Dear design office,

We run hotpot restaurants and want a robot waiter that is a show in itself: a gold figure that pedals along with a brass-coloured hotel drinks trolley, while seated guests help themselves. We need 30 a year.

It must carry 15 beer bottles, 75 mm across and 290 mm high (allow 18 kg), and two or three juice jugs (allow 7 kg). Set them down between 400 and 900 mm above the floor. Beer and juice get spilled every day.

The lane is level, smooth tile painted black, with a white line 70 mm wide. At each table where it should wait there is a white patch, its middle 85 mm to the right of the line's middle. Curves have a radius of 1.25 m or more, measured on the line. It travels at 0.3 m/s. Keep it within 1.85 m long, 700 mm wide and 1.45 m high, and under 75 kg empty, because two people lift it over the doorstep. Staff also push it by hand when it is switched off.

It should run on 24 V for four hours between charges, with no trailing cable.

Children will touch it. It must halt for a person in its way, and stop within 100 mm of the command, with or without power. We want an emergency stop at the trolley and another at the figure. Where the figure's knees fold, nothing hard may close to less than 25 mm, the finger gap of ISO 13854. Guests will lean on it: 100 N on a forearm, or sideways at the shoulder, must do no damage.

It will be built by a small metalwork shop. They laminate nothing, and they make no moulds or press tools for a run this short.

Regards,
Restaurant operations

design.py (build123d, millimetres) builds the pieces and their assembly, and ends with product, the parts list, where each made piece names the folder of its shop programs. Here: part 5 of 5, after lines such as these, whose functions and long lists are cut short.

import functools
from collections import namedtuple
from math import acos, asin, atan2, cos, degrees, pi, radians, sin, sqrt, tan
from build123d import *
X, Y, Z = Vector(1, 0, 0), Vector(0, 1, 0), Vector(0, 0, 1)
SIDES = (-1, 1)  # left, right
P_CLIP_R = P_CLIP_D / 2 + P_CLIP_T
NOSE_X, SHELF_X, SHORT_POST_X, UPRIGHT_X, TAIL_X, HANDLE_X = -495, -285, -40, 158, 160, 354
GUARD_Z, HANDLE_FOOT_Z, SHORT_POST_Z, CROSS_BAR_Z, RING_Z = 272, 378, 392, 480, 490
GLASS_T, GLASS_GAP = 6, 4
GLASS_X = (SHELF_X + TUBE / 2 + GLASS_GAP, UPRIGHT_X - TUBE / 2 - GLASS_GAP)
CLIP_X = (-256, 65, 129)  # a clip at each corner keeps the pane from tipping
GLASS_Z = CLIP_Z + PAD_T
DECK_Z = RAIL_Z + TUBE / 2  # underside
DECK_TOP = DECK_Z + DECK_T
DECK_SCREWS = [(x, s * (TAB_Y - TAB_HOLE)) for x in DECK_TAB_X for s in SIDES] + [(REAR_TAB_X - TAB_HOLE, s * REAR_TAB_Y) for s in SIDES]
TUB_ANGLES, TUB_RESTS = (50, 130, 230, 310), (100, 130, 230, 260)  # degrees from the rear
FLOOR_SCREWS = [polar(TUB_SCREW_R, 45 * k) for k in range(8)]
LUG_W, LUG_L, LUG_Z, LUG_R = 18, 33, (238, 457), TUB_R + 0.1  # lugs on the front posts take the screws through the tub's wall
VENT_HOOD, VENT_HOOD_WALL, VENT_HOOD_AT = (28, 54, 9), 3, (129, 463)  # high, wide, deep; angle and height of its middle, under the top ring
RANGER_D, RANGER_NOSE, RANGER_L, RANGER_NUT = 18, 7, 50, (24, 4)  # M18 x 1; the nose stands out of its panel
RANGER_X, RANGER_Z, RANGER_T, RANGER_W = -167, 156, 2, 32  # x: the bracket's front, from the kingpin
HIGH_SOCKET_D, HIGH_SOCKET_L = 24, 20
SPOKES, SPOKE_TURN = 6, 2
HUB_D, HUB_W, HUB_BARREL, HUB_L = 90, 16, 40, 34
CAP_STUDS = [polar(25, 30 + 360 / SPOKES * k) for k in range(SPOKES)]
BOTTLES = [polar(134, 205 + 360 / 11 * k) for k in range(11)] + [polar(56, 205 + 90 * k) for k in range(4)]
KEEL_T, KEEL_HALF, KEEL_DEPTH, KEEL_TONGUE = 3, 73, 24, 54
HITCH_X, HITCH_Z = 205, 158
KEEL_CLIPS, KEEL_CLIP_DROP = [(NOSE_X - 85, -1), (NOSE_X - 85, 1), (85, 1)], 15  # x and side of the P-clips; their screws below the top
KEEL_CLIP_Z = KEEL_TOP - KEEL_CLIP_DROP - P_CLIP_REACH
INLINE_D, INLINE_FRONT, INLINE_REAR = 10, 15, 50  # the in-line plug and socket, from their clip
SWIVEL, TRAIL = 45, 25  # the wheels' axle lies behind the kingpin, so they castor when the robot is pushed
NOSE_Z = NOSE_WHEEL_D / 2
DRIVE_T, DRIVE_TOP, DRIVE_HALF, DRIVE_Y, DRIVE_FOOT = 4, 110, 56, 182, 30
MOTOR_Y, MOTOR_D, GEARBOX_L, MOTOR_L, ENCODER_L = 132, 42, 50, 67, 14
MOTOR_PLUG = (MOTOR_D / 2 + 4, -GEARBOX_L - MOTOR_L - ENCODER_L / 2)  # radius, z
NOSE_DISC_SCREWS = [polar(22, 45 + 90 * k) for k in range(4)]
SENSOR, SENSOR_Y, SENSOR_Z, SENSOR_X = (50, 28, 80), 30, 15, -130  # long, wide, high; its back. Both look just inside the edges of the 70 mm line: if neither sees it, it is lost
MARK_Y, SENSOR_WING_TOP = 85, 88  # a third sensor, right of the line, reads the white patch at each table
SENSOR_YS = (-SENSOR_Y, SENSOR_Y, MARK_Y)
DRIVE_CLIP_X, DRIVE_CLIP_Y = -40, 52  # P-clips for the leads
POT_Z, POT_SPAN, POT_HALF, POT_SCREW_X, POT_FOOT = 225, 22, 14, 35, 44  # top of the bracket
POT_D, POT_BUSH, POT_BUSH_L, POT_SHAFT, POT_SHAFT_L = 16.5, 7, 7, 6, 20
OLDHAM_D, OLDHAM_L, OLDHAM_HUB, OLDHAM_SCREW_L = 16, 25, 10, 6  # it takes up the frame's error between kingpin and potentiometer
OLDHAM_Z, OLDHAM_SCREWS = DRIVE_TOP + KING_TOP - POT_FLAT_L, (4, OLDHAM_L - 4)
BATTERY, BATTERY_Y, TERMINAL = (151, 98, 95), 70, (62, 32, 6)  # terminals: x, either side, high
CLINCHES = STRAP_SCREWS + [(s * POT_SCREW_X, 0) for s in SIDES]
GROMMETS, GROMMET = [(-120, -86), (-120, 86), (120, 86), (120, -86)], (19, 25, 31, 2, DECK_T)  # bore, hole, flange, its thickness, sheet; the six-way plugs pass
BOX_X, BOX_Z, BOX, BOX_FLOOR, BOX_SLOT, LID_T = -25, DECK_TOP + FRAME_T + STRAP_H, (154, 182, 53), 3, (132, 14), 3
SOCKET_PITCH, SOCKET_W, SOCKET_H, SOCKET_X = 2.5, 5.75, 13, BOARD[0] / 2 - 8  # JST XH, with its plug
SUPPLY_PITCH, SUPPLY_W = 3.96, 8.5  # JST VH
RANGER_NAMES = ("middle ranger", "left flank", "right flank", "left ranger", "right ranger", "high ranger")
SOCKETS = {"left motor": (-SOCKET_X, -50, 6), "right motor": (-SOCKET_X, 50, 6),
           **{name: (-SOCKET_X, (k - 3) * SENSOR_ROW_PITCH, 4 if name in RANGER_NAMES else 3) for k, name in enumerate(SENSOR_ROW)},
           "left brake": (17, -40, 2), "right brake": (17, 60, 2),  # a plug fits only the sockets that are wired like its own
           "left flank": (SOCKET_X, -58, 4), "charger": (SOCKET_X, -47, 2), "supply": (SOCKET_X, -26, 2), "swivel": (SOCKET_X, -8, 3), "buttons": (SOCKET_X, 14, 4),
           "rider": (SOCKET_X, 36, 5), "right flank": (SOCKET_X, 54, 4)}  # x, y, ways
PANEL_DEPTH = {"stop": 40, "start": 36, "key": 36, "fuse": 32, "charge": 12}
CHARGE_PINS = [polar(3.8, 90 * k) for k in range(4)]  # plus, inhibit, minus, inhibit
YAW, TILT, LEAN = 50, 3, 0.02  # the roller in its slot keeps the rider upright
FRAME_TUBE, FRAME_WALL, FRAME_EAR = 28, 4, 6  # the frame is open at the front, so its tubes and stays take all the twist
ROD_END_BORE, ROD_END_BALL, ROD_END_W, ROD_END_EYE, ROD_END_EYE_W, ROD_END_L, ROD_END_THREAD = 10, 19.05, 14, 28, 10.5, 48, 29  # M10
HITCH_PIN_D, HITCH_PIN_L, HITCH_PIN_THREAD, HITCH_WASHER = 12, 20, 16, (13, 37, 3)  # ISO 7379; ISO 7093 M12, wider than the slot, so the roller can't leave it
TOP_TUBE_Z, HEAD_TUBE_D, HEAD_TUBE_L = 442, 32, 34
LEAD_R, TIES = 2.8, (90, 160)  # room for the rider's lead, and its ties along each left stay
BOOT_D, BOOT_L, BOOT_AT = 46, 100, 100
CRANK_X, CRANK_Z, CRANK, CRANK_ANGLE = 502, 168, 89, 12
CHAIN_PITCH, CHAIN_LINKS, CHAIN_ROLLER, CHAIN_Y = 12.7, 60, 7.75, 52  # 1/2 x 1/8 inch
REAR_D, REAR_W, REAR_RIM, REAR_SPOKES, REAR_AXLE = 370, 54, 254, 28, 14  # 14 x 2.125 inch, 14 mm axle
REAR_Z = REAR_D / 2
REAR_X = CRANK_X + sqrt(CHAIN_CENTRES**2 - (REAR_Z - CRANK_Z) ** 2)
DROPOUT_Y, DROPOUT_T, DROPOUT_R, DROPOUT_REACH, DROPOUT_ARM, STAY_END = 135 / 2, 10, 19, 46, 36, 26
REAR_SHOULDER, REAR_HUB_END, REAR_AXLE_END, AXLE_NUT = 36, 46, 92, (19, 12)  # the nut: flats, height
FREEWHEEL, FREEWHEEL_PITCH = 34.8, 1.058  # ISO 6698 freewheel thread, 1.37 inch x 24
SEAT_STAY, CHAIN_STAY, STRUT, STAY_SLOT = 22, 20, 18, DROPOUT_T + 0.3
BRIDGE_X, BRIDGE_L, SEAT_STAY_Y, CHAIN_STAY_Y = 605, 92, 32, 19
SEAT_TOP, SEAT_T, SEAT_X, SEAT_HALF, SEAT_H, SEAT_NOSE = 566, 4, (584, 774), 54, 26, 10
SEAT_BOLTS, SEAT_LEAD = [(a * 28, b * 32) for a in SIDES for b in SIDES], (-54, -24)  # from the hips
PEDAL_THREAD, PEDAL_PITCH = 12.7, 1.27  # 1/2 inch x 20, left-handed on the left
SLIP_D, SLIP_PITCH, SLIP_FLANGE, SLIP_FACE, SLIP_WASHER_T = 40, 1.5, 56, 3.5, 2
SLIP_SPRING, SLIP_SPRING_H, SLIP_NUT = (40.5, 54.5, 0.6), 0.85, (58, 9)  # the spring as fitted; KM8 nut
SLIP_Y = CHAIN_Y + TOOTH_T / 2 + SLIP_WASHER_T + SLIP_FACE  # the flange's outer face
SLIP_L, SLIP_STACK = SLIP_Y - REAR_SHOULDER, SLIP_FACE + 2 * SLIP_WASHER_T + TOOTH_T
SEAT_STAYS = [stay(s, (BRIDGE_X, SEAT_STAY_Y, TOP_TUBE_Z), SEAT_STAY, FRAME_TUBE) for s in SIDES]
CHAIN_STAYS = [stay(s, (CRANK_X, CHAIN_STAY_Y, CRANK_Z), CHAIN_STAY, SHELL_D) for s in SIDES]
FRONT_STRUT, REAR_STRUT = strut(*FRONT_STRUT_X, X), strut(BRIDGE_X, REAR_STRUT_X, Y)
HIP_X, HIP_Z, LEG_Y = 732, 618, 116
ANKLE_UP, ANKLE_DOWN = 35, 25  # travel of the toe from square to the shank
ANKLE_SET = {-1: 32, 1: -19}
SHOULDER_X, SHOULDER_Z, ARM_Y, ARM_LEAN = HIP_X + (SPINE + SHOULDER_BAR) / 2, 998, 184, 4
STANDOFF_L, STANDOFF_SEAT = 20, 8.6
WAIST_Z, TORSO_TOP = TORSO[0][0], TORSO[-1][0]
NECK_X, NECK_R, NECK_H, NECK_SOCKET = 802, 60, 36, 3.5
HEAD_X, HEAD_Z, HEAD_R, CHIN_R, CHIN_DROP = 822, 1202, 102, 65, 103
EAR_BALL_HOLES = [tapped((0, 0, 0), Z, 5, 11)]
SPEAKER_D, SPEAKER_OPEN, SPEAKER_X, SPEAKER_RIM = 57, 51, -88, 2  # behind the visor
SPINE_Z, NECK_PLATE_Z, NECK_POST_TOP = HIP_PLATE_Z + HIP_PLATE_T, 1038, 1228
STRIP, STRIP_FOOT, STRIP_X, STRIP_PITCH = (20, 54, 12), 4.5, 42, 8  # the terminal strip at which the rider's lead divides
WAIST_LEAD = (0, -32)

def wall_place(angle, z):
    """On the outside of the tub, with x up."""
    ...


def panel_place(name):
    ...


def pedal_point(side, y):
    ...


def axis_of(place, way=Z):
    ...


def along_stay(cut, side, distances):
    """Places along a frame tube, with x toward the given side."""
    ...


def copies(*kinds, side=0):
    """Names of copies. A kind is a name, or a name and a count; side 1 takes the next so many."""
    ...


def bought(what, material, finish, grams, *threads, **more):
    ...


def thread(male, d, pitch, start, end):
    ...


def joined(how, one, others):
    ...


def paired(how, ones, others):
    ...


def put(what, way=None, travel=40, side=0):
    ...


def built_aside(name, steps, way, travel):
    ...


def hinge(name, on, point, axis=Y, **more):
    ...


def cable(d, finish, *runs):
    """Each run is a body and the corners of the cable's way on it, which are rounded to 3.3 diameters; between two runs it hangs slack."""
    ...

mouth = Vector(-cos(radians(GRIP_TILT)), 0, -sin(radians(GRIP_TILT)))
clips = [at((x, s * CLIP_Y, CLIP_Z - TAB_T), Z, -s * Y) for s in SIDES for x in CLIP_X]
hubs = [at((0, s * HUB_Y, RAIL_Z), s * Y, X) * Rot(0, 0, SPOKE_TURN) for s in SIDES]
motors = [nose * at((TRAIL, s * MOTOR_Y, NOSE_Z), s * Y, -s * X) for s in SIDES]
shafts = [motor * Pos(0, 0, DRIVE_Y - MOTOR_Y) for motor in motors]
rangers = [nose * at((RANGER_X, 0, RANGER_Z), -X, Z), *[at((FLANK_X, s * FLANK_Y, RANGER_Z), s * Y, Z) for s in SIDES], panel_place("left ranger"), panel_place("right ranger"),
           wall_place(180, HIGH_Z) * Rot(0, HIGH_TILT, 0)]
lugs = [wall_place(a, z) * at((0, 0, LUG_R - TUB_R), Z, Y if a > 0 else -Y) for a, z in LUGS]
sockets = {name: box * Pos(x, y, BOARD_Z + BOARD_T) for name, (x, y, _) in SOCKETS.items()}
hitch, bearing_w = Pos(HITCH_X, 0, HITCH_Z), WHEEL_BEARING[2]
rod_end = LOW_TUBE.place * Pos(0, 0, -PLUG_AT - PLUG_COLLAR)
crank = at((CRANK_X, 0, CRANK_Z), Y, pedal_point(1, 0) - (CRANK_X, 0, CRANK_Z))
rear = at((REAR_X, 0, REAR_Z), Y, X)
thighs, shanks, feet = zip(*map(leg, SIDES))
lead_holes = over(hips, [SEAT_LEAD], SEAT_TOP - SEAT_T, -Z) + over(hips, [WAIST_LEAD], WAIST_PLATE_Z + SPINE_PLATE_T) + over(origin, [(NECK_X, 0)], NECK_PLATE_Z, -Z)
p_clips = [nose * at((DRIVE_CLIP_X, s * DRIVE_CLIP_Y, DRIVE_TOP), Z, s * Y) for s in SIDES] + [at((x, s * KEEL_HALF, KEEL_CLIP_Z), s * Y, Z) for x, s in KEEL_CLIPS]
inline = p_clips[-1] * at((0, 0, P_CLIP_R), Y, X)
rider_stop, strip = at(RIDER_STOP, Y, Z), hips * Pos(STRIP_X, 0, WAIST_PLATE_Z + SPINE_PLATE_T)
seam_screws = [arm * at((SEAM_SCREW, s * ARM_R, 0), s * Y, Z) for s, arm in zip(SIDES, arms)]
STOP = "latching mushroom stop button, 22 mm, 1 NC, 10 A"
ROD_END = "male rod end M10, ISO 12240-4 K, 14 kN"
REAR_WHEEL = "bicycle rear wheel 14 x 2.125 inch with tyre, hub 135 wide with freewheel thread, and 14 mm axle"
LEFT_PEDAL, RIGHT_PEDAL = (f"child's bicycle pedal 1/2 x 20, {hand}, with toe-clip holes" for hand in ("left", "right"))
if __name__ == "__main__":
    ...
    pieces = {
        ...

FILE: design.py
        "Pot coupling": bought("Oldham coupling 16 x 25, bores 6 and 6, for set screws", "aluminium", "aluminium", 10,
                               *(thread(False, 3, 0.5, (0, -POT_SHAFT / 2, z), (0, -OLDHAM_D / 2, z)) for z in OLDHAM_SCREWS)),
        "Pot nut": bought("thin panel nut M7x0.75, hexagon 10, 2 thick, brass", "brass", "nickel", 0.8, thread(False, POT_BUSH, 0.75, 0, 2)),
        "Battery": bought("sealed lead-acid battery 12 V 12 Ah, 151 x 98 x 95", "ABS", "black plastic", 3600),
        "Supply connector": bought("JST VH socket with plug, 2 ways, 10 A", "PA6", "white plastic", 2),
        "Motor connector": bought("JST XH socket with plug, 6 ways, 3 A", "PA6", "white plastic", 1.5),
        "Sensor connector": bought("JST XH socket with plug, 3 ways, 3 A", "PA6", "white plastic", 0.8),
        "Two-way connector": bought("JST XH socket with plug, 2 ways, 3 A", "PA6", "white plastic", 0.6),
        "Pot connector": bought("JST PH socket with plug, 3 ways, 2 A", "PA6", "white plastic", 0.4),
        "Ranger connector": bought("JST PH socket with plug, 4 ways, 2 A", "PA6", "white plastic", 0.5),
        "Inhibit connector": bought("JST PH socket with plug, 2 ways, 2 A", "PA6", "white plastic", 0.3),
        "Button connector": bought("JST XH socket with plug, 4 ways, 3 A", "PA6", "white plastic", 1),
        "Rider connector": bought("JST XH socket with plug, 5 ways, 3 A", "PA6", "white plastic", 1.3),
        "Stop button": bought(STOP, "PA6", "black plastic", 31, thread(True, 22, 1.5, 0, -10)),
        "Stop button head": bought(STOP, "PA6", "red plastic", 14),
        "Start button": bought("flush push button 22 mm, momentary, 1 NO, 10 A", "PA6", "green plastic", 30, thread(True, 22, 1.5, 0, -10)),
        "Key switch": bought("panel key switch 22 mm, 3 positions, maintained, 1 NO and 2 NC, 10 A", "PA6", "black plastic", 80, thread(True, 22, 1.5, 0, -10)),
        "Switch nut": bought("thin panel nut M22x1.5, hexagon 27, 3 thick, brass", "brass", "nickel", 6, thread(False, 22, 1.5, 0, 3)),
        "Fuse holder": bought("panel fuse holder M12 with fuse 5 x 20, 10 A slow", "PA6", "black plastic", 8, thread(True, 12, 1, 0, -10)),
        "Fuse holder nut": bought("thin panel nut M12x1, hexagon 14, 2 thick, brass", "brass", "nickel", 1, thread(False, 12, 1, 0, 2)),
        "Charging socket": bought("four-pole charging socket GX16 with female contacts, 5 A", "zinc", "nickel", 9, thread(True, 16, 1, 0, -10)),
        "Socket nut": bought("thin panel nut M16x1, hexagon 19, 2.5 thick, brass", "brass", "nickel", 2.4, thread(False, 16, 1, 0, 2.5)),
        "Rod end": bought(ROD_END, "zinc steel", "zinc steel", 37.1, thread(True, 10, 1.5, ROD_END_L, ROD_END_L - ROD_END_THREAD)),
        "Rod end ball": bought(ROD_END, "bearing steel", "chrome", 16.9),
        "Cable boot": bought("foam rubber pipe sleeve 28 x 9, self-sealing, 100 long", "foam", "black rubber", 8),
        "Hitch pin": bought("shoulder screw 12 x 20, M10, ISO 7379, 12.9", "alloy steel 12.9", "blackened steel", 40.2, thread(True, 10, 1.5, -3, -HITCH_PIN_THREAD)),
        "Friction washer": bought("clutch friction washer 56 x 40.4 x 2", "phenolic laminate", "brown plastic", 3.3),
        "Disc spring": bought("bearing preload disc spring 54.5 x 40.5 x 0.6, 1.5 high when free, 140 N", "spring steel 51CrV4", "phosphated, dark grey", 4.9),
        "Slip nut": bought("slotted round nut KM8, M40 x 1.5, 58 x 9", "mild steel", "bright steel", 85, thread(False, SLIP_D, SLIP_PITCH, 0, SLIP_NUT[1])),
        "Chain": bought(f"bicycle roller chain 1/2 x 1/8 inch, {CHAIN_LINKS} links", "steel", "blackened steel", 230),
        "Rear wheel": bought(REAR_WHEEL, "steel", "chrome", 850, thread(True, FREEWHEEL, FREEWHEEL_PITCH, REAR_HUB_END, REAR_SHOULDER)),
        "Rear tyre": bought(REAR_WHEEL, "rubber", "black rubber", 620),
        "Rear axle": bought(REAR_WHEEL, "steel", "zinc steel", 310, *(thread(True, REAR_AXLE, 1, s * DROPOUT_Y, s * REAR_AXLE_END) for s in SIDES)),
        "Axle nut": bought("flanged axle nut M14 x 1", "mild steel", "zinc steel", 19, thread(False, REAR_AXLE, 1, 0, AXLE_NUT[1])),
        "Left pedal spindle": bought(LEFT_PEDAL, "steel", "zinc steel", 60, {**thread(True, PEDAL_THREAD, PEDAL_PITCH, 0, -11), "hand": "left"}),
        "Right pedal spindle": bought(RIGHT_PEDAL, "steel", "zinc steel", 60, thread(True, PEDAL_THREAD, PEDAL_PITCH, 0, -11)),
        "Left pedal": bought(LEFT_PEDAL, "PP", "black plastic", 55),
        "Right pedal": bought(RIGHT_PEDAL, "PP", "black plastic", 55),
        "Speaker": bought("57 mm loudspeaker, 8 ohm, 1 W, with 2.8 mm tabs", "zinc steel", "black", 32),
        "Standoff": bought("brass hexagon sleeve nut M4 x 20", "brass", "brass", 5.6, thread(False, 4, 0.7, 0, STANDOFF_L / 2), thread(False, 4, 0.7, STANDOFF_L, STANDOFF_L / 2)),
        "Wrist hose": bought("stretch hose 30 outside, 1:2.7, polyurethane film on a wire helix, with plain cuffs", "TPU", "#a9adb0 plastic", 45, flexible=True),
        "Bottle": bought("beer bottle 0.6 l, full", "glass", "#1d4a12 paint", 1100, prop=True),
        "Green jug": bought("juice jug 2 l, full", "PC", "#8fc31f plastic", 2300, prop=True),
        "Red jug": bought("juice jug 2 l, full", "PC", "#e02020 plastic", 2300, prop=True),
    }

    pieces["Ear ball"]["threads"] = [thread(False, 5, 0.8, 0, EAR_BALL_HOLES[0].tap_depth)]
    pieces["Ranger socket"]["threads"] = [thread(False, RANGER_D, 1, 0, HIGH_SOCKET_L)]
    pieces["Wheel hub"]["threads"] = [thread(False, 6, 1, (x, y, HUB_L), (x, y, HUB_L - HUB_W)) for x, y in CAP_STUDS]
    pieces["Slip hub"]["threads"] = [thread(False, FREEWHEEL, FREEWHEEL_PITCH, SLIP_L, SLIP_Y - REAR_HUB_END - 2), thread(True, SLIP_D, SLIP_PITCH, SLIP_L, SLIP_STACK)]
    pieces["Tab washer"]["set"] = True

    # ------------------------------------------------------------ bodies, joins and joints
    HANDS = ("left", "right")
    connectors = copies("Supply connector", ("Motor connector", 2), ("Sensor connector", len(SENSOR_YS)), ("Ranger connector", len(rangers)), "Inhibit connector", "Pot connector", "Button connector",
                        "Rider connector", ("Two-way connector", 2))
    deck_tabs, glass_clips, glass_pads = copies(("Deck tab", len(DECK_SCREWS))), copies(("Glass clip", len(clips))), copies(("Glass pad", len(clips)))
    bicycle_frame = copies("Hitch plug", "Hitch head", "Yaw stop", "Top tube", "Low tube", "Stay bridge", ("Seat stay", 2), ("Chain stay", 2), ("Dropout", 2), "Bracket shell", "Front strut", "Rear strut", "Seat")
    rider = copies("Hip plate", "Spine", "Hip axle", "Waist plate", "Neck plate", "Neck post", "Shoulder bar", "Pelvis", ("Seat washer", 4), ("Seat screw", 4), "Chest", "Chest insert", "Chest screw",
                   "Back", "Back disc", ("Back screw", 2), ("Waist screw", 4), "Head", ("Head screw", 2), "Speaker", "Visor", ("Ear insert", 2), ("Ear stud", 2), ("Ear disc", 2), ("Ear ball", 2),
                   "Left arm outer", "Left arm inner", "Right arm outer", "Right arm inner", ("Forearm shell", 4), ("Standoff", 8), ("Arm screw", 8), ("Forearm screw", 8), ("Shoulder screw", 2),
                   ("Seam nut", 2), ("Seam washer", 2), ("Seam screw", 2), ("Wrist hose", 2), ("Lead grommet", len(lead_holes)), "Terminal strip", ("Strip screw", 2), ("Hip washer", 2), ("Shoulder washer", 2))
    rider += copies(("End washer", 2), ("End screw", 2), side=2) + copies("Stop button", "Stop button head", side=1) + ["Switch nut-4"]
    bodies = {
        "trolley": ["Base rail-1"],
        "swivel": copies("Drive plate", ("Drive rib", 2), "Kingpin", ("Kingpin screw", 4), "Thrust shaft washer", "Kingpin inner ring", "Circlip", ("Buffer", 2), ("Buffer nut", 2), ("Motor bracket", 2), ("Carrier circlip", 2),
                         ("Gear motor", 2), ("Motor screw", 8), ("Bearing carrier", 2), ("Carrier screw", 8), ("Nose outer ring", 4), ("Outer spacer", 2), "Sensor bracket", ("Sensor bracket screw", 2),
                         ("Line sensor", 3), ("Sensor screw", 6), ("P-clip", 2), ("Clip screw", 2), "Pot shaft", "Pot coupling", ("Pot coupling screw", 2)),
        "bicycle": bicycle_frame + rider + copies("Rod end", "Jam nut", "Cable boot", "Hitch roller", "Hitch washer", "Hitch pin", ("Crank outer ring", 2), "Chain", "Rear axle", ("Axle nut", 2),
                                                  ("Tube plug", 2), ("Low tie", 2), ("High tie", 2)),
        "rear wheel": copies("Rear wheel", "Rear tyre", "Slip hub", ("Friction washer", 2), "Tab washer", "Disc spring", "Slip nut"),
        "cog": copies("Rear cog"),
        "crank": copies("Crank spindle", ("Crank inner ring", 2), "Crank spacer", "Left crank", "Right crank", "Chainring hub", "Chainring", ("Guard spacer", 3), ("Guard disc", 2), ("Chainring screw", 3), ("Chainring nut", 3),
                        "Left pedal spindle", "Right pedal spindle") + copies(("End washer", 2), ("End screw", 2), side=1) + ["Key-3", "Key-4", "Key-5"],
    }
    # The welds are TIG fillets. Thread locker holds the pedals, the slip hub, the hitch pin, the studs, and the screws of
    # shaft ends, couplings, motors, carriers, kingpin, housing, clevis, seat, pedals, knees and ankles
    joins = [
        *joined("weld", "Base rail-1", copies("Axle", "Bearer", "Nose bearer", "Keel", "Rear guard", ("Front post", 2), ("Short post", 2), ("Flank bracket", 2)) + deck_tabs),
        *joined("weld", "Keel-1", copies("Half hoop", "Bearer", "Nose bearer", "Stop peg", "Ranger bracket", ("Clevis nut", 4))),
        *joined("weld", "Half hoop-1", copies(("Tub rest", len(TUB_RESTS)))), *joined("weld", "Drive plate-1", copies(("Drive rib", 2))),
        *joined("weld", "Hitch plate-1", copies("Cross bar", "Yaw peg")), ["Hitch head-1", "Yaw stop-1", "weld"],
        *paired("weld", copies(("Front post", 2), ("Shelf upright", 2), ("Short post", 2)), copies(("Finial", 6))),
        *paired("weld", copies(("Bottle guard", 2)), ["Half hoop-2", "Half hoop-3"]),
        *joined("weld", "Tub-1", copies("Tub ring", "Floor ledge", "Ranger socket")), ["Vent hood-1", "Tub-1", "glue"],
        *paired("weld", copies("Hitch head", "Top tube", "Top tube", "Stay bridge", "Seat", "Seat", "Hitch plug", "Low tube"),
                copies("Top tube", "Stay bridge", "Front strut", "Rear strut", "Front strut", "Rear strut", "Low tube", "Bracket shell")),
        *joined("weld", "Spine-1", copies("Hip plate", "Hip axle", "Waist plate", "Shoulder bar", "Neck plate")), ["Neck plate-1", "Neck post-1", "weld"],
        *paired("glue", glass_pads, glass_clips), *joined("rests", "Glass shelf-1", glass_pads),
        *[[name, "Raised floor-1", "rests"] for name in copies(("Bottle", len(BOTTLES)))], *[[name, "Glass shelf-1", "rests"] for name in copies("Green jug", "Red jug")],
        *joined("press", "Deck-1", copies(("Clinch nut", len(CLINCHES)))), *joined("snap", "Deck-1", copies(("Grommet", len(GROMMETS)))),
        *joined("press", "Kingpin housing-1", copies("Kingpin bush", "Kingpin outer ring")), ["Kingpin-1", "Kingpin inner ring-1", "press"], ["Thrust shaft washer-1", "Kingpin-1", "rests"],
        ["Circlip-1", "Kingpin-1", "snap"], ["Thrust housing washer-1", "Kingpin housing-1", "rests"],
        *joined("solder", "Controller board-1", connectors),
        *joined("press", "Bracket shell-1", copies(("Crank outer ring", 2))), ["Cable boot-1", "Low tube-1", "press"], *joined("press", "Stay bridge-1", copies(("Tube plug", 2))),
        *joined("tie", "Chain stay-1", copies(("Low tie", 2))), *joined("tie", "Seat stay-1", copies(("High tie", 2))),
        *paired("snap", copies("Seat", "Waist plate", "Neck plate"), copies(("Lead grommet", len(lead_holes)))), ["Hitch connector-1", f"P-clip-{len(p_clips)}", "clamp"],
        *joined("press", "Rod end ball-1", copies(("Hitch spacer", 2))),
        ["Chest insert-1", "Chest-1", "press"], *joined("press", "Head-1", copies(("Ear insert", 2))), ["Speaker-1", "Head-1", "glue"], ["Back disc-1", "Back-1", "glue"],
    ]
    joints = [
        hinge("swivel", "trolley", (NOSE_X, 0, DRIVE_TOP), Z, range=[-SWIVEL, SWIVEL]),
        # rod end and slotted roller make two axes, turn and tilt; lean is only the roller's play
        {"name": "hitch", "type": "ball", "on": "trolley", "moves": "bicycle", "at": list(hitch.position), "axis": list(Z), "range": {"tilt": [-TILT, TILT], "lean": [-LEAN, LEAN], "turn": [-YAW, YAW]}},
        hinge("rear wheel", "bicycle", rear.position),
        hinge("crank", "bicycle", crank.position),
        hinge("cog", "rear wheel", rear.position, holds_by=["Friction washer-2", "Rear cog-1"]),  # slips if the chain or a leg is held
    ]
    stops, loops = [], []
    for k, (s, hand) in enumerate(zip(SIDES, HANDS)):
        one = functools.partial(copies, side=k)
        bodies |= {
            f"{hand} wheel": one("Wheel hub", ("Spoke", SPOKES), "Rim", "Trolley tyre", ("Wheel outer ring", 2), "Hub cap", ("Cap stud", SPOKES), ("Dome nut", SPOKES)) + copies("Outer spacer", side=2 + k),
            f"{hand} nose wheel": one("Motor shaft", "Motor key", "Coupling", "Coupling spider", "Coupling hub", "Coupling screw", ("Nose inner ring", 2), "Inner spacer", "Wheel shaft", "Key", "Nose hub",
                                      "Nose tyre", "Nose disc", ("Disc screw", len(NOSE_DISC_SCREWS)), "End washer", "End screw")
            + copies("Inner spacer", side=4 + k) + copies("Coupling screw", side=2 + k) + copies("Key", side=5 + k),
            f"{hand} hip": one("Thigh link", ("Leg bush", 2), "Thigh shell", "Thigh shell B", ("Thigh screw", 2), ("Small thigh screw", 2), "Knee pin", ("Knee screw", 2)),
            f"{hand} knee": one("Shank link", "Shank shell A", "Shank shell B", ("Knee pad", 2), ("Shank screw", 4), "Ankle pin", ("Ankle screw", 2), ("Ankle washer", 2)) + copies(("Leg bush", 2), side=2 + k),
            f"{hand} ankle": one("Foot", ("Foot insert", 2), ("Pedal screw", 2)) + copies(f"{hand.title()} pedal"),
        }
        joins += [
            *joined("weld", *one("Front post"), copies(("Half hoop", 3), "Nose guard") + one("Shelf upright", ("Tub lug", len(LUG_Z)))), [*one("Post plug", "Front post"), "press"],
            *joined("weld", *one("Shelf upright"), one("Shelf side rail", "Side guard") + copies("Shelf end rail", "End guard")),
            *joined("weld", *one("Handle upright"), one("Short post", "Handle ball", "Shelf side rail", "Side guard") + ["Cross bar-1", "Shelf end rail-2", "End guard-2"]),
            [*one("Handle ball"), "Handle bar-1", "weld"], *joined("weld", *one("Shelf side rail"), one(("Glass clip", len(CLIP_X)))),
            *joined("weld", *one("Wheel hub"), one(("Spoke", SPOKES))), *joined("weld", *one("Rim"), one(("Spoke", SPOKES))),
            [*one("Trolley tyre", "Rim"), "snap"], [*one("Carrier circlip", "Bearing carrier"), "snap"],
            *joined("press", *one("Wheel hub"), one(("Wheel outer ring", 2))), *joined("press", *one("Bearing carrier"), one(("Nose outer ring", 2))),
            [*one("Nose tyre", "Nose hub"), "press"], *joined("press", *one("Battery strap"), one(("Box stud", 2))), [*one("Battery pad", "Battery strap"), "glue"],
            *joined("weld", *one("Dropout"), one("Seat stay", "Chain stay")), [*one("Seat stay"), "Stay bridge-1", "weld"], [*one("Chain stay"), "Bracket shell-1", "weld"],
            *joined("press", *one("Thigh link"), one(("Leg bush", 2))), *joined("press", *one("Shank link"), copies(("Leg bush", 2), side=2 + k)), *joined("press", *one("Foot"), one(("Foot insert", 2))),
            *joined("glue", *one("Wrist hose"), one(("Forearm shell", 2)) + copies(f"{hand.title()} hand")), *paired("glue", one(("Knee pad", 2)), one("Shank shell A", "Shank shell B")),
        ]
        ankle = [-ANKLE_DOWN - ANKLE_SET[s], ANKLE_UP - ANKLE_SET[s]]
        joints += [
            hinge(f"{hand} wheel", "trolley", hubs[k].position),
            hinge(f"{hand} nose wheel", "swivel", shafts[k].position),
            # hip and knee swing only as far as the crank carries them, about 40 and 76 degrees
            hinge(f"{hand} hip", "bicycle", thighs[k].position),
            hinge(f"{hand} knee", f"{hand} hip", shanks[k].position),
            hinge(f"{hand} ankle", f"{hand} knee", feet[k].position, range=ankle, holds_by=[f"Ankle washer-{2 * k + 1}", *one("Foot")]),
        ]
        stops += [{"joint": "swivel", "at": -s * SWIVEL, "between": [*one("Buffer"), "Stop peg-1"]}, {"joint": "hitch.turn", "at": s * YAW, "between": ["Yaw peg-1", "Yaw stop-1"]},
                  *[{"joint": f"{hand} ankle", "at": end, "between": one("Foot", "Shank link")} for end in ankle]]
        loops += [{"between": [f"{hand} ankle", "crank"], "at": list(pedal_point(s, LEG_Y)), "axis": list(Y)}]

    # ------------------------------------------------------------ order of assembly
    def bearing(where, k):
        return copies(f"{where} outer ring", f"{where} inner ring", side=k)

    def two_faces(kind, pair, way, travel=40):
        """Fasteners on both faces of a limb; pair counts the pairs before."""
        return [put(kind, way * s, travel, side=2 * pair + k) for k, s in enumerate((1, -1))]

    def spoked_wheel(k):
        out, seats = SIDES[k] * Y, [put(bearing("Wheel", 2 * k + j), SIDES[k] * Y) for j in (0, 1)]
        steps = [put("Wheel hub", side=k), put(("Spoke", SPOKES), out, side=k), put("Rim", out, side=k), put("Trolley tyre", out, side=k),
                 seats[0], put(copies("Outer spacer", "Inner spacer", side=2 + k), out), seats[1], put(("Cap stud", SPOKES), out, side=k)]
        return [*built_aside(f"{HANDS[k]} wheel", steps, out, 60), put("Wheel nut", out, side=k), put("Hub cap", out, side=k), put(("Dome nut", SPOKES), out, side=k)]

    def nose_drive(k):
        out = SIDES[k] * Y
        keyway = axis_of(motors[k], X)
        motor = [put(copies("Gear motor", "Motor shaft", side=k)), put("Motor key", keyway, 10, k), put("Motor bracket", out, side=k), put(("Motor screw", 4), out, side=k), put("Coupling", out, side=k),
                 put("Coupling screw", keyway, side=k), put("Coupling spider", out, side=k)]
        carrier = [put("Bearing carrier", side=k), put(bearing("Nose", 2 * k + 1), -out), put(copies("Outer spacer", "Inner spacer", side=k), -out), put(bearing("Nose", 2 * k), -out),
                   put("Carrier circlip", -out, side=k), *built_aside(f"{HANDS[k]} wheel shaft", [
                       put("Wheel shaft", side=k), put("Key", keyway, 10, 5 + k), put("Coupling hub", -out, side=k), put("Coupling screw", keyway, side=2 + k)], -out, 80),
                   put("Inner spacer", out, side=4 + k), put("Key", keyway, 10, k)]
        wheel = [put("Nose hub", side=k), put("Nose tyre", out, side=k), put("Nose disc", out, side=k), put(("Disc screw", len(NOSE_DISC_SCREWS)), out, side=k)]
        return [*built_aside(f"{HANDS[k]} motor", motor, -Z, 90), *built_aside(f"{HANDS[k]} carrier", carrier, out, 40), put(("Carrier screw", 4), out, side=k),
                *built_aside(f"{HANDS[k]} nose wheel", wheel, out, 50), put("End washer", out, side=k), put("End screw", out, side=k)]

    def arm(k):
        out, hand = SIDES[k] * Y, HANDS[k].title()
        forearm = [put("Forearm shell", side=2 * k + 1), put([f"Standoff-{4 * k + j}" for j in (2, 3, 4)], out), put("Wrist hose", out, side=k), put("Forearm shell", out, side=2 * k),
                   *two_faces("Forearm screw", 2 * k, out), *two_faces("Forearm screw", 2 * k + 1, out)]
        steps = [put(f"{hand} arm inner"), put("Standoff", out, side=4 * k), put("Seam nut", out, side=k), *built_aside(f"{HANDS[k]} forearm", forearm, out, 50), put(f"{hand} arm outer", out),
                 *two_faces("Arm screw", 2 * k, out), *two_faces("Arm screw", 2 * k + 1, out), *[put(kind, axis_of(seam_screws[k]), side=k) for kind in ("Seam washer", "Seam screw")]]
        return [put("Shoulder washer", out, 80, k), *built_aside(f"{HANDS[k]} arm", steps, out, 90), put("Shoulder screw", out, side=k), put(f"{hand} hand", -mouth, 70), put("Hand screw", mouth, 45, k)]

    def whole_leg(k):
        out, down, sole = SIDES[k] * Y, axis_of(shanks[k], X), axis_of(feet[k], -Z)
        foot = [put("Foot", side=k), put(("Foot insert", 2), sole, side=k)]
        shank = [put("Shank link", side=k), *two_faces("Leg bush", 2 + k, -Y), put(("Ankle washer", 2), down, side=k), *built_aside(f"{HANDS[k]} foot", foot, down, 60), put("Ankle pin", out, 60, k),
                 put("Shank shell A", -Y, side=k), put("Shank shell B", Y, side=k), *two_faces("Shank screw", 2 * k, -Y), *two_faces("Shank screw", 2 * k + 1, -Y), *two_faces("Ankle screw", k, -Y),
                 put(("Knee pad", 2), -down, 20, k)]
        steps = [put("Thigh link", side=k), *two_faces("Leg bush", k, -Y), *built_aside(f"{HANDS[k]} shank", shank, down, 90), put("Knee pin", out, 60, k), put("Thigh shell", -Y, side=k), put("Thigh shell B", Y, side=k),
                 *two_faces("Thigh screw", k, -Y), *two_faces("Small thigh screw", k, -Y), *two_faces("Knee screw", k, -Y)]
        return [put("Hip washer", out, 90, k), *built_aside(f"{HANDS[k]} leg", steps, out, 100), put("End washer", out, side=4 + k), put("End screw", out, side=4 + k), put(("Pedal screw", 2), sole, side=k)]

    def ranger(k):
        """The last has no front nut: it is screwed into its socket."""
        out, name = axis_of(rangers[k]), RANGER_NAMES[k]
        first = built_aside(name, [put("Ranger", side=k), put("Ranger nut", out, side=len(rangers) + k)], out, 60) if k < len(rangers) - 1 else [put("Ranger", out, 60, k)]
        return [*first, put("Ranger nut", -out, 45, k)]

    shelf_front = [put("Shelf upright"), put("Shelf end rail", Y), put("Shelf upright", Y, side=1)]
    handle = [put("Handle upright"), put(["Cross bar-1", "Shelf end rail-2"], Y), put("Handle upright", Y, side=1),
              *built_aside("handle bar", [put("Handle bar"), put("Handle ball", -Y), put("Handle ball", Y, side=1)], X, 40),
              *built_aside("hitch plate", [put("Hitch plate"), put("Yaw peg", -Z)], -Z, 40)]
    trolley_frame = [
        put("Base rail"), put("Axle", -Y, 560), put(copies("Bearer", "Nose bearer"), -X, 180), put(deck_tabs, Z), put(("Flank bracket", 2), -Z), put(("Short post", 2), Z), put("Rear guard", Z, 100), put(("Front post", 2), -X),
        put("Half hoop", -X), put(("Tub rest", len(TUB_RESTS)), Z), put("Nose guard", -X), put("Half hoop", -X, side=1), put("Half hoop", X, side=2), put(("Bottle guard", 2), Z, 80),
        *built_aside("keel", [put("Keel"), put(copies("Stop peg", "Ranger bracket"), -Z), put(("Clevis nut", 4), Z)], -Z, 60), *built_aside("shelf front", shelf_front, X, 40),
        put(("Shelf side rail", 2), X), *built_aside("handle", handle, X, 240), *[put(kind, s * way, side=k) for kind, way in (("Side guard", Y), ("End guard", X)) for k, s in enumerate(SIDES)],
        put(glass_clips, -Z), put(("Finial", 6), Z), *[put("Tub lug", -axis_of(lug), side=k) for k, lug in enumerate(lugs)], put(("Post plug", 2), -Z)]
    sensors = [put("Sensor bracket"), put(("Line sensor", 3), -X), put(("Sensor screw", 6), X)]
    housing = [put("Kingpin housing"), put("Kingpin bush", -Z), put(bearing("Kingpin", 0), Z)]

    nose_unit = [put("Drive plate"), put(("Drive rib", 2), -Z), put("Kingpin", Z), put(("Kingpin screw", 4), -Z), put(("Buffer", 2), Z), put(("Buffer nut", 2), -Z), *nose_drive(0), *nose_drive(1),
                 *built_aside("line sensors", sensors, -X, 60), put(("Sensor bracket screw", 2), Z), put(("P-clip", 2), Z), put(("Clip screw", 2), Z), put(copies("Thrust shaft washer", "Thrust housing washer"), Z, 110),
                 *built_aside("housing", housing, Z, 110), put("Circlip", Z, 50), put("Pot coupling", Z), put("Pot coupling screw", -Y)]
    deck = [put("Deck"), put(("Clinch nut", len(CLINCHES)), -Z), put(("Grommet", len(GROMMETS)), Z)]
    pot = [put("Pot bracket"), put(copies("Potentiometer", "Pot shaft"), Z), put("Pot nut", -Z)]
    tub = [put("Tub"), put("Ranger socket", X), put("Tub ring", -Z), put("Floor ledge", Z)]
    board = [put("Controller board"), put(connectors, Z)]
    panel = [("stop", copies("Stop button", "Stop button head"), "Switch nut-1"), ("key", copies("Key switch"), "Switch nut-2"), ("start", copies("Start button"), "Switch nut-3"),
             ("fuse", copies("Fuse holder"), "Fuse holder nut-1"), ("charge", copies("Charging socket"), "Socket nut-1")]
    low, keyway = axis_of(rod_end), axis_of(crank, X)
    upper_frame = [put("Stay bridge"), put("Top tube", -X), put("Hitch head", -X), put("Yaw stop", -X), put("Front strut", axis_of(FRONT_STRUT.place)), put("Rear strut", axis_of(REAR_STRUT.place)), put("Seat", Z)]
    chainring = [put("Chainring hub"), put("Chainring", Y), put(("Guard spacer", 3), Y), put("Guard disc", Y, side=1), put("Guard disc", -Y), put(("Chainring screw", 3), Y), put(("Chainring nut", 3), -Y)]
    clutch = [put("Slip hub"), put("Friction washer", -Y), put("Rear cog", -Y), put("Friction washer", -Y, side=1), put("Tab washer", -Y), put("Disc spring", -Y), put("Slip nut", -Y)]
    rear_wheel = [put(copies("Rear wheel", "Rear tyre", "Rear axle")), *built_aside("clutch", clutch, Y, 70)]
    bicycle = [
        put("Bracket shell"), put("Low tube", -low), put("Hitch plug", -low), *[put("Chain stay", axis_of(cut.place), side=k) for k, cut in enumerate(CHAIN_STAYS)], put(("Dropout", 2), X),
        put(("Seat stay", 2), Vector(BRIDGE_X - REAR_X, 0, TOP_TUBE_Z - REAR_Z)), *built_aside("upper frame", upper_frame, Vector(BRIDGE_X - REAR_X, 0, TOP_TUBE_Z - REAR_Z), 40),
        put("Tube plug", -Y), put("Tube plug", Y, side=1), put("Lead grommet", -Z, 20), put("Cable boot", -low, 200), *built_aside("rod end", [put(copies("Rod end", "Rod end ball")), put("Jam nut", low), put("Hitch spacer", Z), put("Hitch spacer", -Z, side=1)], -low, 40),
        put(bearing("Crank", 0), -Y), put("Crank spindle", Y, 120), put(bearing("Crank", 1), Y, 60), put("Crank spacer", -Y), put(["Key-3", "Key-4"], keyway, 10),
        *built_aside("chainring", chainring, Y, 50), put(["Key-5"], keyway, 10), *built_aside("rear wheel", rear_wheel, X, 250), {"put": ["Chain-1"], "in_place": "opened"}, {"put": copies(("Low tie", 2), ("High tie", 2)), "in_place": "tied"},
        *[step for k, (s, hand) in enumerate(zip(SIDES, ("Left", "Right"))) for step in (
            put("Axle nut", s * Y, side=k), put(f"{hand} crank", s * Y), put("End washer", s * Y, side=2 + k), put("End screw", s * Y, side=2 + k), put(copies(f"{hand} pedal spindle", f"{hand} pedal"), s * Y))]]
    skeleton = [put("Spine"), put("Hip axle", -Y, 180), put("Hip plate", -Z), put("Waist plate", Z, 360), put("Shoulder bar", X), put("Neck plate", Z), put("Neck post", Z),
                put("Lead grommet", Z, side=1), put("Lead grommet", -Z, side=2), put("Terminal strip", Z), put(("Strip screw", 2), Z)]
    back = [put("Back"), put("Back disc", X), put(copies("Stop button", "Stop button head", side=1), Y, 60), put("Switch nut", -Y, 50, 3)]
    order = [
        *trolley_frame,
        *ranger(0), *ranger(1), *ranger(2),
        *built_aside("nose unit", nose_unit, -Z, 120), put(("Housing screw", 4), Z), put("P-clip", -Y, side=2), put("P-clip", Y, side=3),
        *built_aside("hitch connector", [put("Hitch connector"), put("P-clip", -X, side=4)], Y, 40), put("Clip screw", -Y, side=2), put(["Clip screw-4", "Clip screw-5"], Y), *spoked_wheel(0), *spoked_wheel(1),
        {"group": "deck", "steps": deck}, {"put": ["@deck"], "path": [[0, 0, 25], [900, 0, 0]]}, put(copies(("Deck screw", len(DECK_SCREWS)), ("Bearer screw", 2)), Z),
        *built_aside("potentiometer", pot, Z, 40), put(("Pot bracket screw", 2), Z), put("Pot coupling screw", -Y, side=1), *built_aside("tub", tub, Z, 750), put(copies(("Front tub screw", 2), ("Rear tub screw", 2)), -Z), put("Vent hood", axis_of(wall_place(*VENT_HOOD_AT))),
        *[put(kind, way * axis_of(lug), 20, k) for k, lug in enumerate(lugs) for kind, way in (("Lug screw", 1), ("Lug nut", -1))], *ranger(3), *ranger(4), *ranger(5),
        put("Battery frame", Z, 750), put(("Battery", 2), Z, 750),
        *[step for k in (0, 1) for step in built_aside(f"{HANDS[k]} strap", [put("Battery strap", side=k), put(("Box stud", 2), -Z, side=k), put("Battery pad", -Z, 120, k)], Z, 750)], put(("Strap screw", 4), Z),
        put("Control box", Z, 650), put(("Box nut", 4), Z), *built_aside("board", board, Z, 650), put(("Board screw", 4), Z),
        *[step for name, parts, nut in panel for step in (put(parts, axis_of(panel_place(name)), 60), put([nut], -axis_of(panel_place(name)), 50))],
        put("Box lid", Z, 600), put(("Lid screw", 4), Z), put("Floor gasket", Z, 480), put(("Floor spacer", len(FLOOR_SCREWS)), Z), put("Raised floor", Z, 480),
        put(("Floor screw", len(FLOOR_SCREWS)), Z),
        {"group": "bicycle", "steps": bicycle}, {"put": ["@bicycle"], "path": [[0, 0, -3], [200, 0, 0]]}, put("Hitch bolt", Z, 60), put("Clevis", -Z), put(("Clevis screw", 4), -Z), put("Hitch nut", -Z),
        put("Hitch roller", Z), put("Hitch washer", Z), put("Hitch pin", Z),
        put("Pelvis", Z), *built_aside("skeleton", skeleton, Z, 150), put(("Seat washer", 4), -Z), put(("Seat screw", 4), -Z),
        *built_aside("chest", [put("Chest"), put("Chest insert", X)], -X, 140), put("Chest screw", X), *built_aside("back", back, X, 140), put(("Back screw", 2), Z), put(("Waist screw", 4), -Z, 20),
        *built_aside("head", [put("Head"), put("Ear insert", -Y), put("Ear insert", Y, side=1), put("Speaker", -X)], Z, 180), put(("Head screw", 2), -X, 80), put("Visor", -X, 160),
        *[put(kind, s * Y, side=k) for k, s in enumerate(SIDES) for kind in ("Ear stud", "Ear disc", "Ear ball")], *whole_leg(0), *whole_leg(1), *arm(0), *arm(1),
        put(glass_pads, Z), put("Glass shelf", Z, 200), put(("Bottle", len(BOTTLES)), Z, 450), put(copies("Green jug", "Red jug"), Z, 150),
    ]

    # ------------------------------------------------------------ cables
    def in_nose(body, *corners):
        return [body, *(Vector(corner) + X * NOSE_X for corner in corners)]

    def from_board(name, x, aside=0):
        """Up from a plug, and out through the box's slot as far as x."""
        plug = sockets[name].position + (-NOSE_X, aside, SOCKET_H)
        return [plug, (plug.X, plug.Y, slot_z), (x, plug.Y, slot_z)]

    def down_grommet(name, k, lane, aside=0):
        """As far as the deck; the lane is the lead's place in the grommet's bore."""
        x, y = GROMMETS[k][0] + 4 * lane[0], GROMMETS[k][1] + 4 * lane[1]
        return [*from_board(name, x + aside), (x, y, DECK_TOP + 45)], x, y

    def to_swivel(name, k, lane, seat):
        """Down the grommet and through the keel's P-clip, behind which the lead hangs in a loop; then through the drive plate's. The seat is the lead's place in both clips."""
        (corners, x, y), (clip_x, s) = down_grommet(name, k, lane), KEEL_CLIPS[k]
        z, clip_y = KEEL_CLIP_Z + seat[1], s * (KEEL_HALF + P_CLIP_R + seat[0])
        below = Vector(DRIVE_CLIP_X, s * (DRIVE_CLIP_Y + seat[0]), DRIVE_TOP + P_CLIP_R + seat[1])
        return in_nose("trolley", *corners, (x, y, DECK_Z - 10), (x, clip_y, z), (clip_x - NOSE_X + 60, clip_y, z)), below

    def to_sensor(name, k, lane, seat, y):
        hung, clip = to_swivel(name, k, lane, seat)
        plug_x = SENSOR_X - SENSOR[0] / 4
        return cable(4, GREY, hung, in_nose("swivel", clip + X * 15, clip - X * 20, (plug_x, y, clip.Z), (plug_x, y, SENSOR_Z + SENSOR[2] + 4)))

    def from_panel(name, aside, run=20):
        return [(Pos(-NOSE_X, 0, 0) * panel_place(name) * Pos(*aside, -PANEL_DEPTH[name] - t)).position for t in (0, run)]

    def from_battery(y, z, ahead=0):
        return [(TERMINAL[0] + ahead, y, DECK_TOP + BATTERY[2] + TERMINAL[2]), (TERMINAL[0] + ahead, y, z)]

    def into_ranger(name, run):
        ranger = Pos(-NOSE_X, 0, 0) * rangers[RANGER_NAMES.index(name)]
        return [(ranger * Pos(0, 0, RANGER_NOSE - RANGER_L - t)).position for t in (run, 0)]

    def to_ranger_below(name, k, lane, z, aside=0):
        (corners, x, y), (behind, back) = down_grommet(name, k, lane, aside), into_ranger(name, 14)
        return [*corners, (x, y, z), *[(behind.X, behind.Y, z)] * (z < behind.Z - 1), behind, back]

    def to_ranger_in_tub(name, run):
        behind, back = into_ranger(name, run)
        return [*from_board(name, behind.X), behind, back]

    def beside(cut, d, start, end, side):
        return [(place * Pos(d / 2 + LEAD_R, 0, 0)).position for place in along_stay(cut, side, (start, cut.length - end))]

    slot_z, outer, inner, over_box = BOX_Z + BOX[2] - BOX_SLOT[1] / 2, BATTERY_Y + TERMINAL[1], BATTERY_Y - TERMINAL[1], BOX_Z + BOX[2] + 35
    RED, BLACK, GREY = "red rubber", "black rubber", "grey rubber"
    # 24 V rail: two 12 V 12 Ah batteries in series, 10 A fuse, the key switch's NO contact, supply connector J1; 1.5 mm2 wire; 6.2 A at most.
    # Bridges U2 and U3 (DRV8874, limited to 2.9 A each, 2.4 W at most) stay on that rail with their capacitors and a 30 V clamp, so no relay closes on a capacitor.
    # Each motor and its encoder: one six-core lead to J2 or J3. Relays K2 and K3 switch both poles of a motor: pulled in, to its bridge; dropped, to a 4.7 ohm
    # resistor that brakes the loaded robot from its service speed, 0.3 m/s, in about 50 mm, with or without power. There is no holding brake: the lane is level.
    # Stop loop, 24 V behind the 0.5 A fuse: tub stop (J10), rider stop (J11), start button (J10) or holding relay K1, then the coils of K1 to K3 and the bridges' wake input.
    # A stop drops them all and tells A1; only the start button pulls them in again. A1 drops them too, by Q1, if the line is lost or the robot runs against something:
    # it reads each bridge's current, and trips at 0.5 A over the running current, which is 30 N and well short of the tyres' grip.
    # Key switch: run, off, push. At push its two NC contacts (J12, J13) open the brake resistors, and the motors turn freely, cut off from the bridges.
    # 5 V rail: converter U1, 1 A, for the microcontroller A1, the converter U4, the encoders, the potentiometer and the loudspeaker.
    # Line sensors J4, J5 and mark reader J6: 24 V, 120 mA in all, three-core leads; each open collector has a 4k7 pull-up, a divider, a filter and a clamp before A1.
    # A1 halts at each table's mark for a set time, and stays while a flank ranger reads someone nearer than on arrival.
    # Rangers J7, J8, J14 to J17: 24 V, 150 mA in all, four-core leads; their joined multiplex wires let one sound at a time; 0 to 10 V through a divider, a filter and a clamp to U4.
    # A1 halts only for what is within a ranger's gate: 700 mm under the nose, 380 for the pair in the tub (a lane 720 wide), 600 for the high one, 200 at the flanks.
    # Potentiometer J9: 5 V, to U4; A1 keeps the swivel within 25 degrees.
    # Rider J11: four cores by the hitch connector to the terminal strip, then two to the rider's stop button and two to the loudspeaker, which transistor Q2 drives.
    # Charging socket: 28.8 V, 2 A, behind the fuse. The charger's plug bridges its other two poles, which shorts Q1's base by J18: no relay can pull in until it is unplugged.
    cables = [
        cable(3, BLACK, in_nose("trolley", *from_battery(-inner, 320), *from_battery(inner, 320)[::-1])),
        cable(3, RED, in_nose("trolley", *from_battery(outer, over_box), *from_panel("fuse", (-2.5, 0))[::-1])),
        cable(3, RED, in_nose("trolley", *from_panel("fuse", (2.5, 0), 40), *from_panel("key", (0, -6), 36)[::-1])),
        cable(3, RED, in_nose("trolley", *from_board("supply", 100, SUPPLY_PITCH / 2), (100, SOCKETS["supply"][1], 414), *from_panel("key", (-6, 0), 30)[::-1])),
        cable(3, BLACK, in_nose("trolley", *from_board("supply", 80, -SUPPLY_PITCH / 2), *from_battery(-outer, 318)[::-1])),
        cable(3, RED, in_nose("trolley", *from_panel("fuse", (0, 2.5), 26), *from_panel("charge", CHARGE_PINS[0], 46)[::-1])),
        cable(3, BLACK, in_nose("trolley", *from_battery(-outer, over_box, -4), *from_panel("charge", CHARGE_PINS[2], 70)[::-1])),
        cable(3.5, GREY, in_nose("trolley", *from_board("charger", 68), (68, SOCKETS["charger"][1], 450), *from_panel("charge", CHARGE_PINS[1], 30)[::-1])),
        cable(4, BLACK, in_nose("trolley", *from_board("left brake", 72), (72, SOCKETS["left brake"][1], 426), *from_panel("key", (6, 0), 30)[::-1])),
        cable(4, BLACK, in_nose("trolley", *from_board("right brake", 85), (85, SOCKETS["right brake"][1], 390), *from_panel("key", (0, 6), 14)[::-1])),
        cable(4, GREY, in_nose("trolley", *from_board("buttons", 75), (75, SOCKETS["buttons"][1], 440), *from_panel("start", (0, 5))[::-1])),
        cable(3.5, GREY, in_nose("trolley", *from_panel("start", (0, -5)), *from_panel("stop", (0, 0))[::-1])),
        cable(3.5, GREY, in_nose("trolley", *from_board("swivel", 90), (90, 0, POT_Z + 3), (POT_D / 2 + 8, 0, POT_Z + 3))),
        cable(3.5, GREY, in_nose("trolley", *to_ranger_below("middle ranger", 0, (-1, -1), 130, -22))),
        cable(3.5, GREY, in_nose("trolley", *to_ranger_in_tub("high ranger", 20))),
        to_sensor("mark", 1, (1, 1), (2.1, 2), MARK_Y),
    ]
    for k, (s, hand) in enumerate(zip(SIDES, HANDS)):
        (hung, clip), plug_y = to_swivel(f"{hand} motor", k, (-1, -s), (0, -2.3)), s * (MOTOR_Y + MOTOR_PLUG[1])
        cables += [
            cable(5, BLACK, hung, in_nose("swivel", clip + X * 15, (-78, clip.Y, clip.Z), (-78, plug_y, NOSE_Z), (TRAIL - MOTOR_PLUG[0], plug_y, NOSE_Z))),
            to_sensor(f"{hand} line", k, (1, -s), (-2.1, 2), s * SENSOR_Y),
            cable(3.5, GREY, in_nose("trolley", *to_ranger_in_tub(f"{hand} ranger", 24))),
            cable(3.5, GREY, in_nose("trolley", *to_ranger_below(f"{hand} flank", 3 - k, (1, s), RANGER_Z))),
        ]
    (to_deck, x, y), lead_x, lead_y = down_grommet("rider", 2, (-1, -1)), HIP_X + SEAT_LEAD[0], SEAT_LEAD[1]
    socket_end, plug_end = ((inline * Pos(0, 0, z)).position for z in (-INLINE_FRONT, INLINE_REAR))
    stop_end = [(rider_stop * Pos(0, 0, -PANEL_DEPTH["stop"] - t)).position for t in (30, 0)]
    lead_in, to_speaker, to_stop = ([(strip * Pos(0, way * STRIP_PITCH, STRIP[2] + t)).position for t in (0, 50)] for way in (-1.5, 0, 1.5))
    rise_x, bridge_x = HITCH_X - 22, BRIDGE_X - FRAME_TUBE / 2 - 5
    cables += [
        cable(5, BLACK, in_nose("trolley", *to_deck, (x, y, DECK_TOP), (x, y, socket_end.Z)) + [socket_end - X * 60, socket_end]),
        cable(5, BLACK, ["trolley", plug_end, (rise_x, plug_end.Y, plug_end.Z), (rise_x, plug_end.Y, 205), (rise_x, 40, 205)], [  # it crosses over the axis of the yaw
            "bicycle", *[(rod_end * Pos(FRAME_TUBE / 2 + LEAD_R, 0, t)).position for t in (BOOT_AT - 25, 240)], (CRANK_X - 22, -10, CRANK_Z + 23), (CRANK_X + 14, -CHAIN_STAY_Y, CRANK_Z + 23),
            *beside(CHAIN_STAYS[0], CHAIN_STAY, 50, 34, Z), *beside(SEAT_STAYS[0], SEAT_STAY, 40, 60, -X)[::-1], (bridge_x, -SEAT_STAY_Y, TOP_TUBE_Z - 12),
            (bridge_x, -SEAT_STAY_Y, TOP_TUBE_Z + 18), (lead_x, lead_y, SEAT_TOP - 40), (lead_x, lead_y, HIP_Z + 20), (HIP_X + WAIST_LEAD[0], WAIST_LEAD[1], WAIST_Z - 30),
            (HIP_X + WAIST_LEAD[0], WAIST_LEAD[1], lead_in[1].Z), *lead_in[::-1]]),
        cable(3.5, BLACK, ["bicycle", *to_stop, *stop_end]),
        cable(3.5, BLACK, ["bicycle", *to_speaker, (NECK_X, 0, SHOULDER_Z - 40), (NECK_X, 0, NECK_POST_TOP + 20), (NECK_X - 36, 0, NECK_POST_TOP + 20), (NECK_X - 36, 0, HEAD_Z),
                           (HEAD_X + SPEAKER_X + 15, 0, HEAD_Z)]),
    ]

    product = {
        "name": "Pedalling waiter robot with drinks trolley",
        "yearly": 30,
        "pieces": pieces,
        "bodies": bodies,
        "joins": joins,
        "joints": joints,
        "stops": stops,
        "loops": loops,
        # the wheel turns the cog through its friction washers, and the cog drives the chain
        "couples": [{"follows": "crank", "drive": "rear wheel", "between": ["Chainring-1", "Rear cog-1"], "belt": "Chain-1"}],
        # each hose is bonded in forearm and hand, and its folds open and shut as the hitch turns
        "slings": [[f"Wrist hose-{k + 1}", "bicycle", "trolley"] for k in (0, 1)],
        "rolls": {"along": [-1, 0, 0], "wheels": [[f"{hand} {wheel}", f"{tyre}-{k + 1}"] for wheel, tyre in (("nose wheel", "Nose tyre"), ("wheel", "Trolley tyre")) for k, hand in enumerate(HANDS)]
                  + [["rear wheel", "Rear tyre-1"]]},
        # the drivers limit the motors to 2.9 A, which is 5.5 N m
        "drives": [{"joint": f"{hand} nose wheel", "by": copies("Gear motor", "Motor shaft", side=k), "rated": 5, "peak": 5.5, "speed": 360} for k, hand in enumerate(HANDS)],
        "tools": [{"on": "Raised floor-1", "at": [NOSE_X, 0, RING_Z], "payload_kg": 18}, {"on": "Glass shelf-1", "at": [sum(GLASS_X) / 2, 0, GLASS_Z + GLASS_T], "payload_kg": 7}],
        "carries": [{"on": ["Raised floor-1"], "newtons": 180}, {"on": ["Glass shelf-1"], "newtons": 70}],
        "cables": cables,
        "order": order,
        "show": [{"move": {"roll": roll, "swivel": swivel, "hitch.turn": yaw, "hitch.tilt": 0, "hitch.lean": 0, "left ankle": 0, "right ankle": 0}, "seconds": seconds, "steady": True}
                 for roll, swivel, yaw, seconds in ((500, 0, 0, 1.3), (800, 25, -9, 0.8), (1000, 25, -19, 0.5), (1600, -25, -2, 1.5), (1900, -25, 16, 0.8), (2200, 0, 17, 0.8), (2800, 0, 6, 1.5))],
        "spec": {"grams": 65000, "volts": 24, "run_hours": 4},
    }
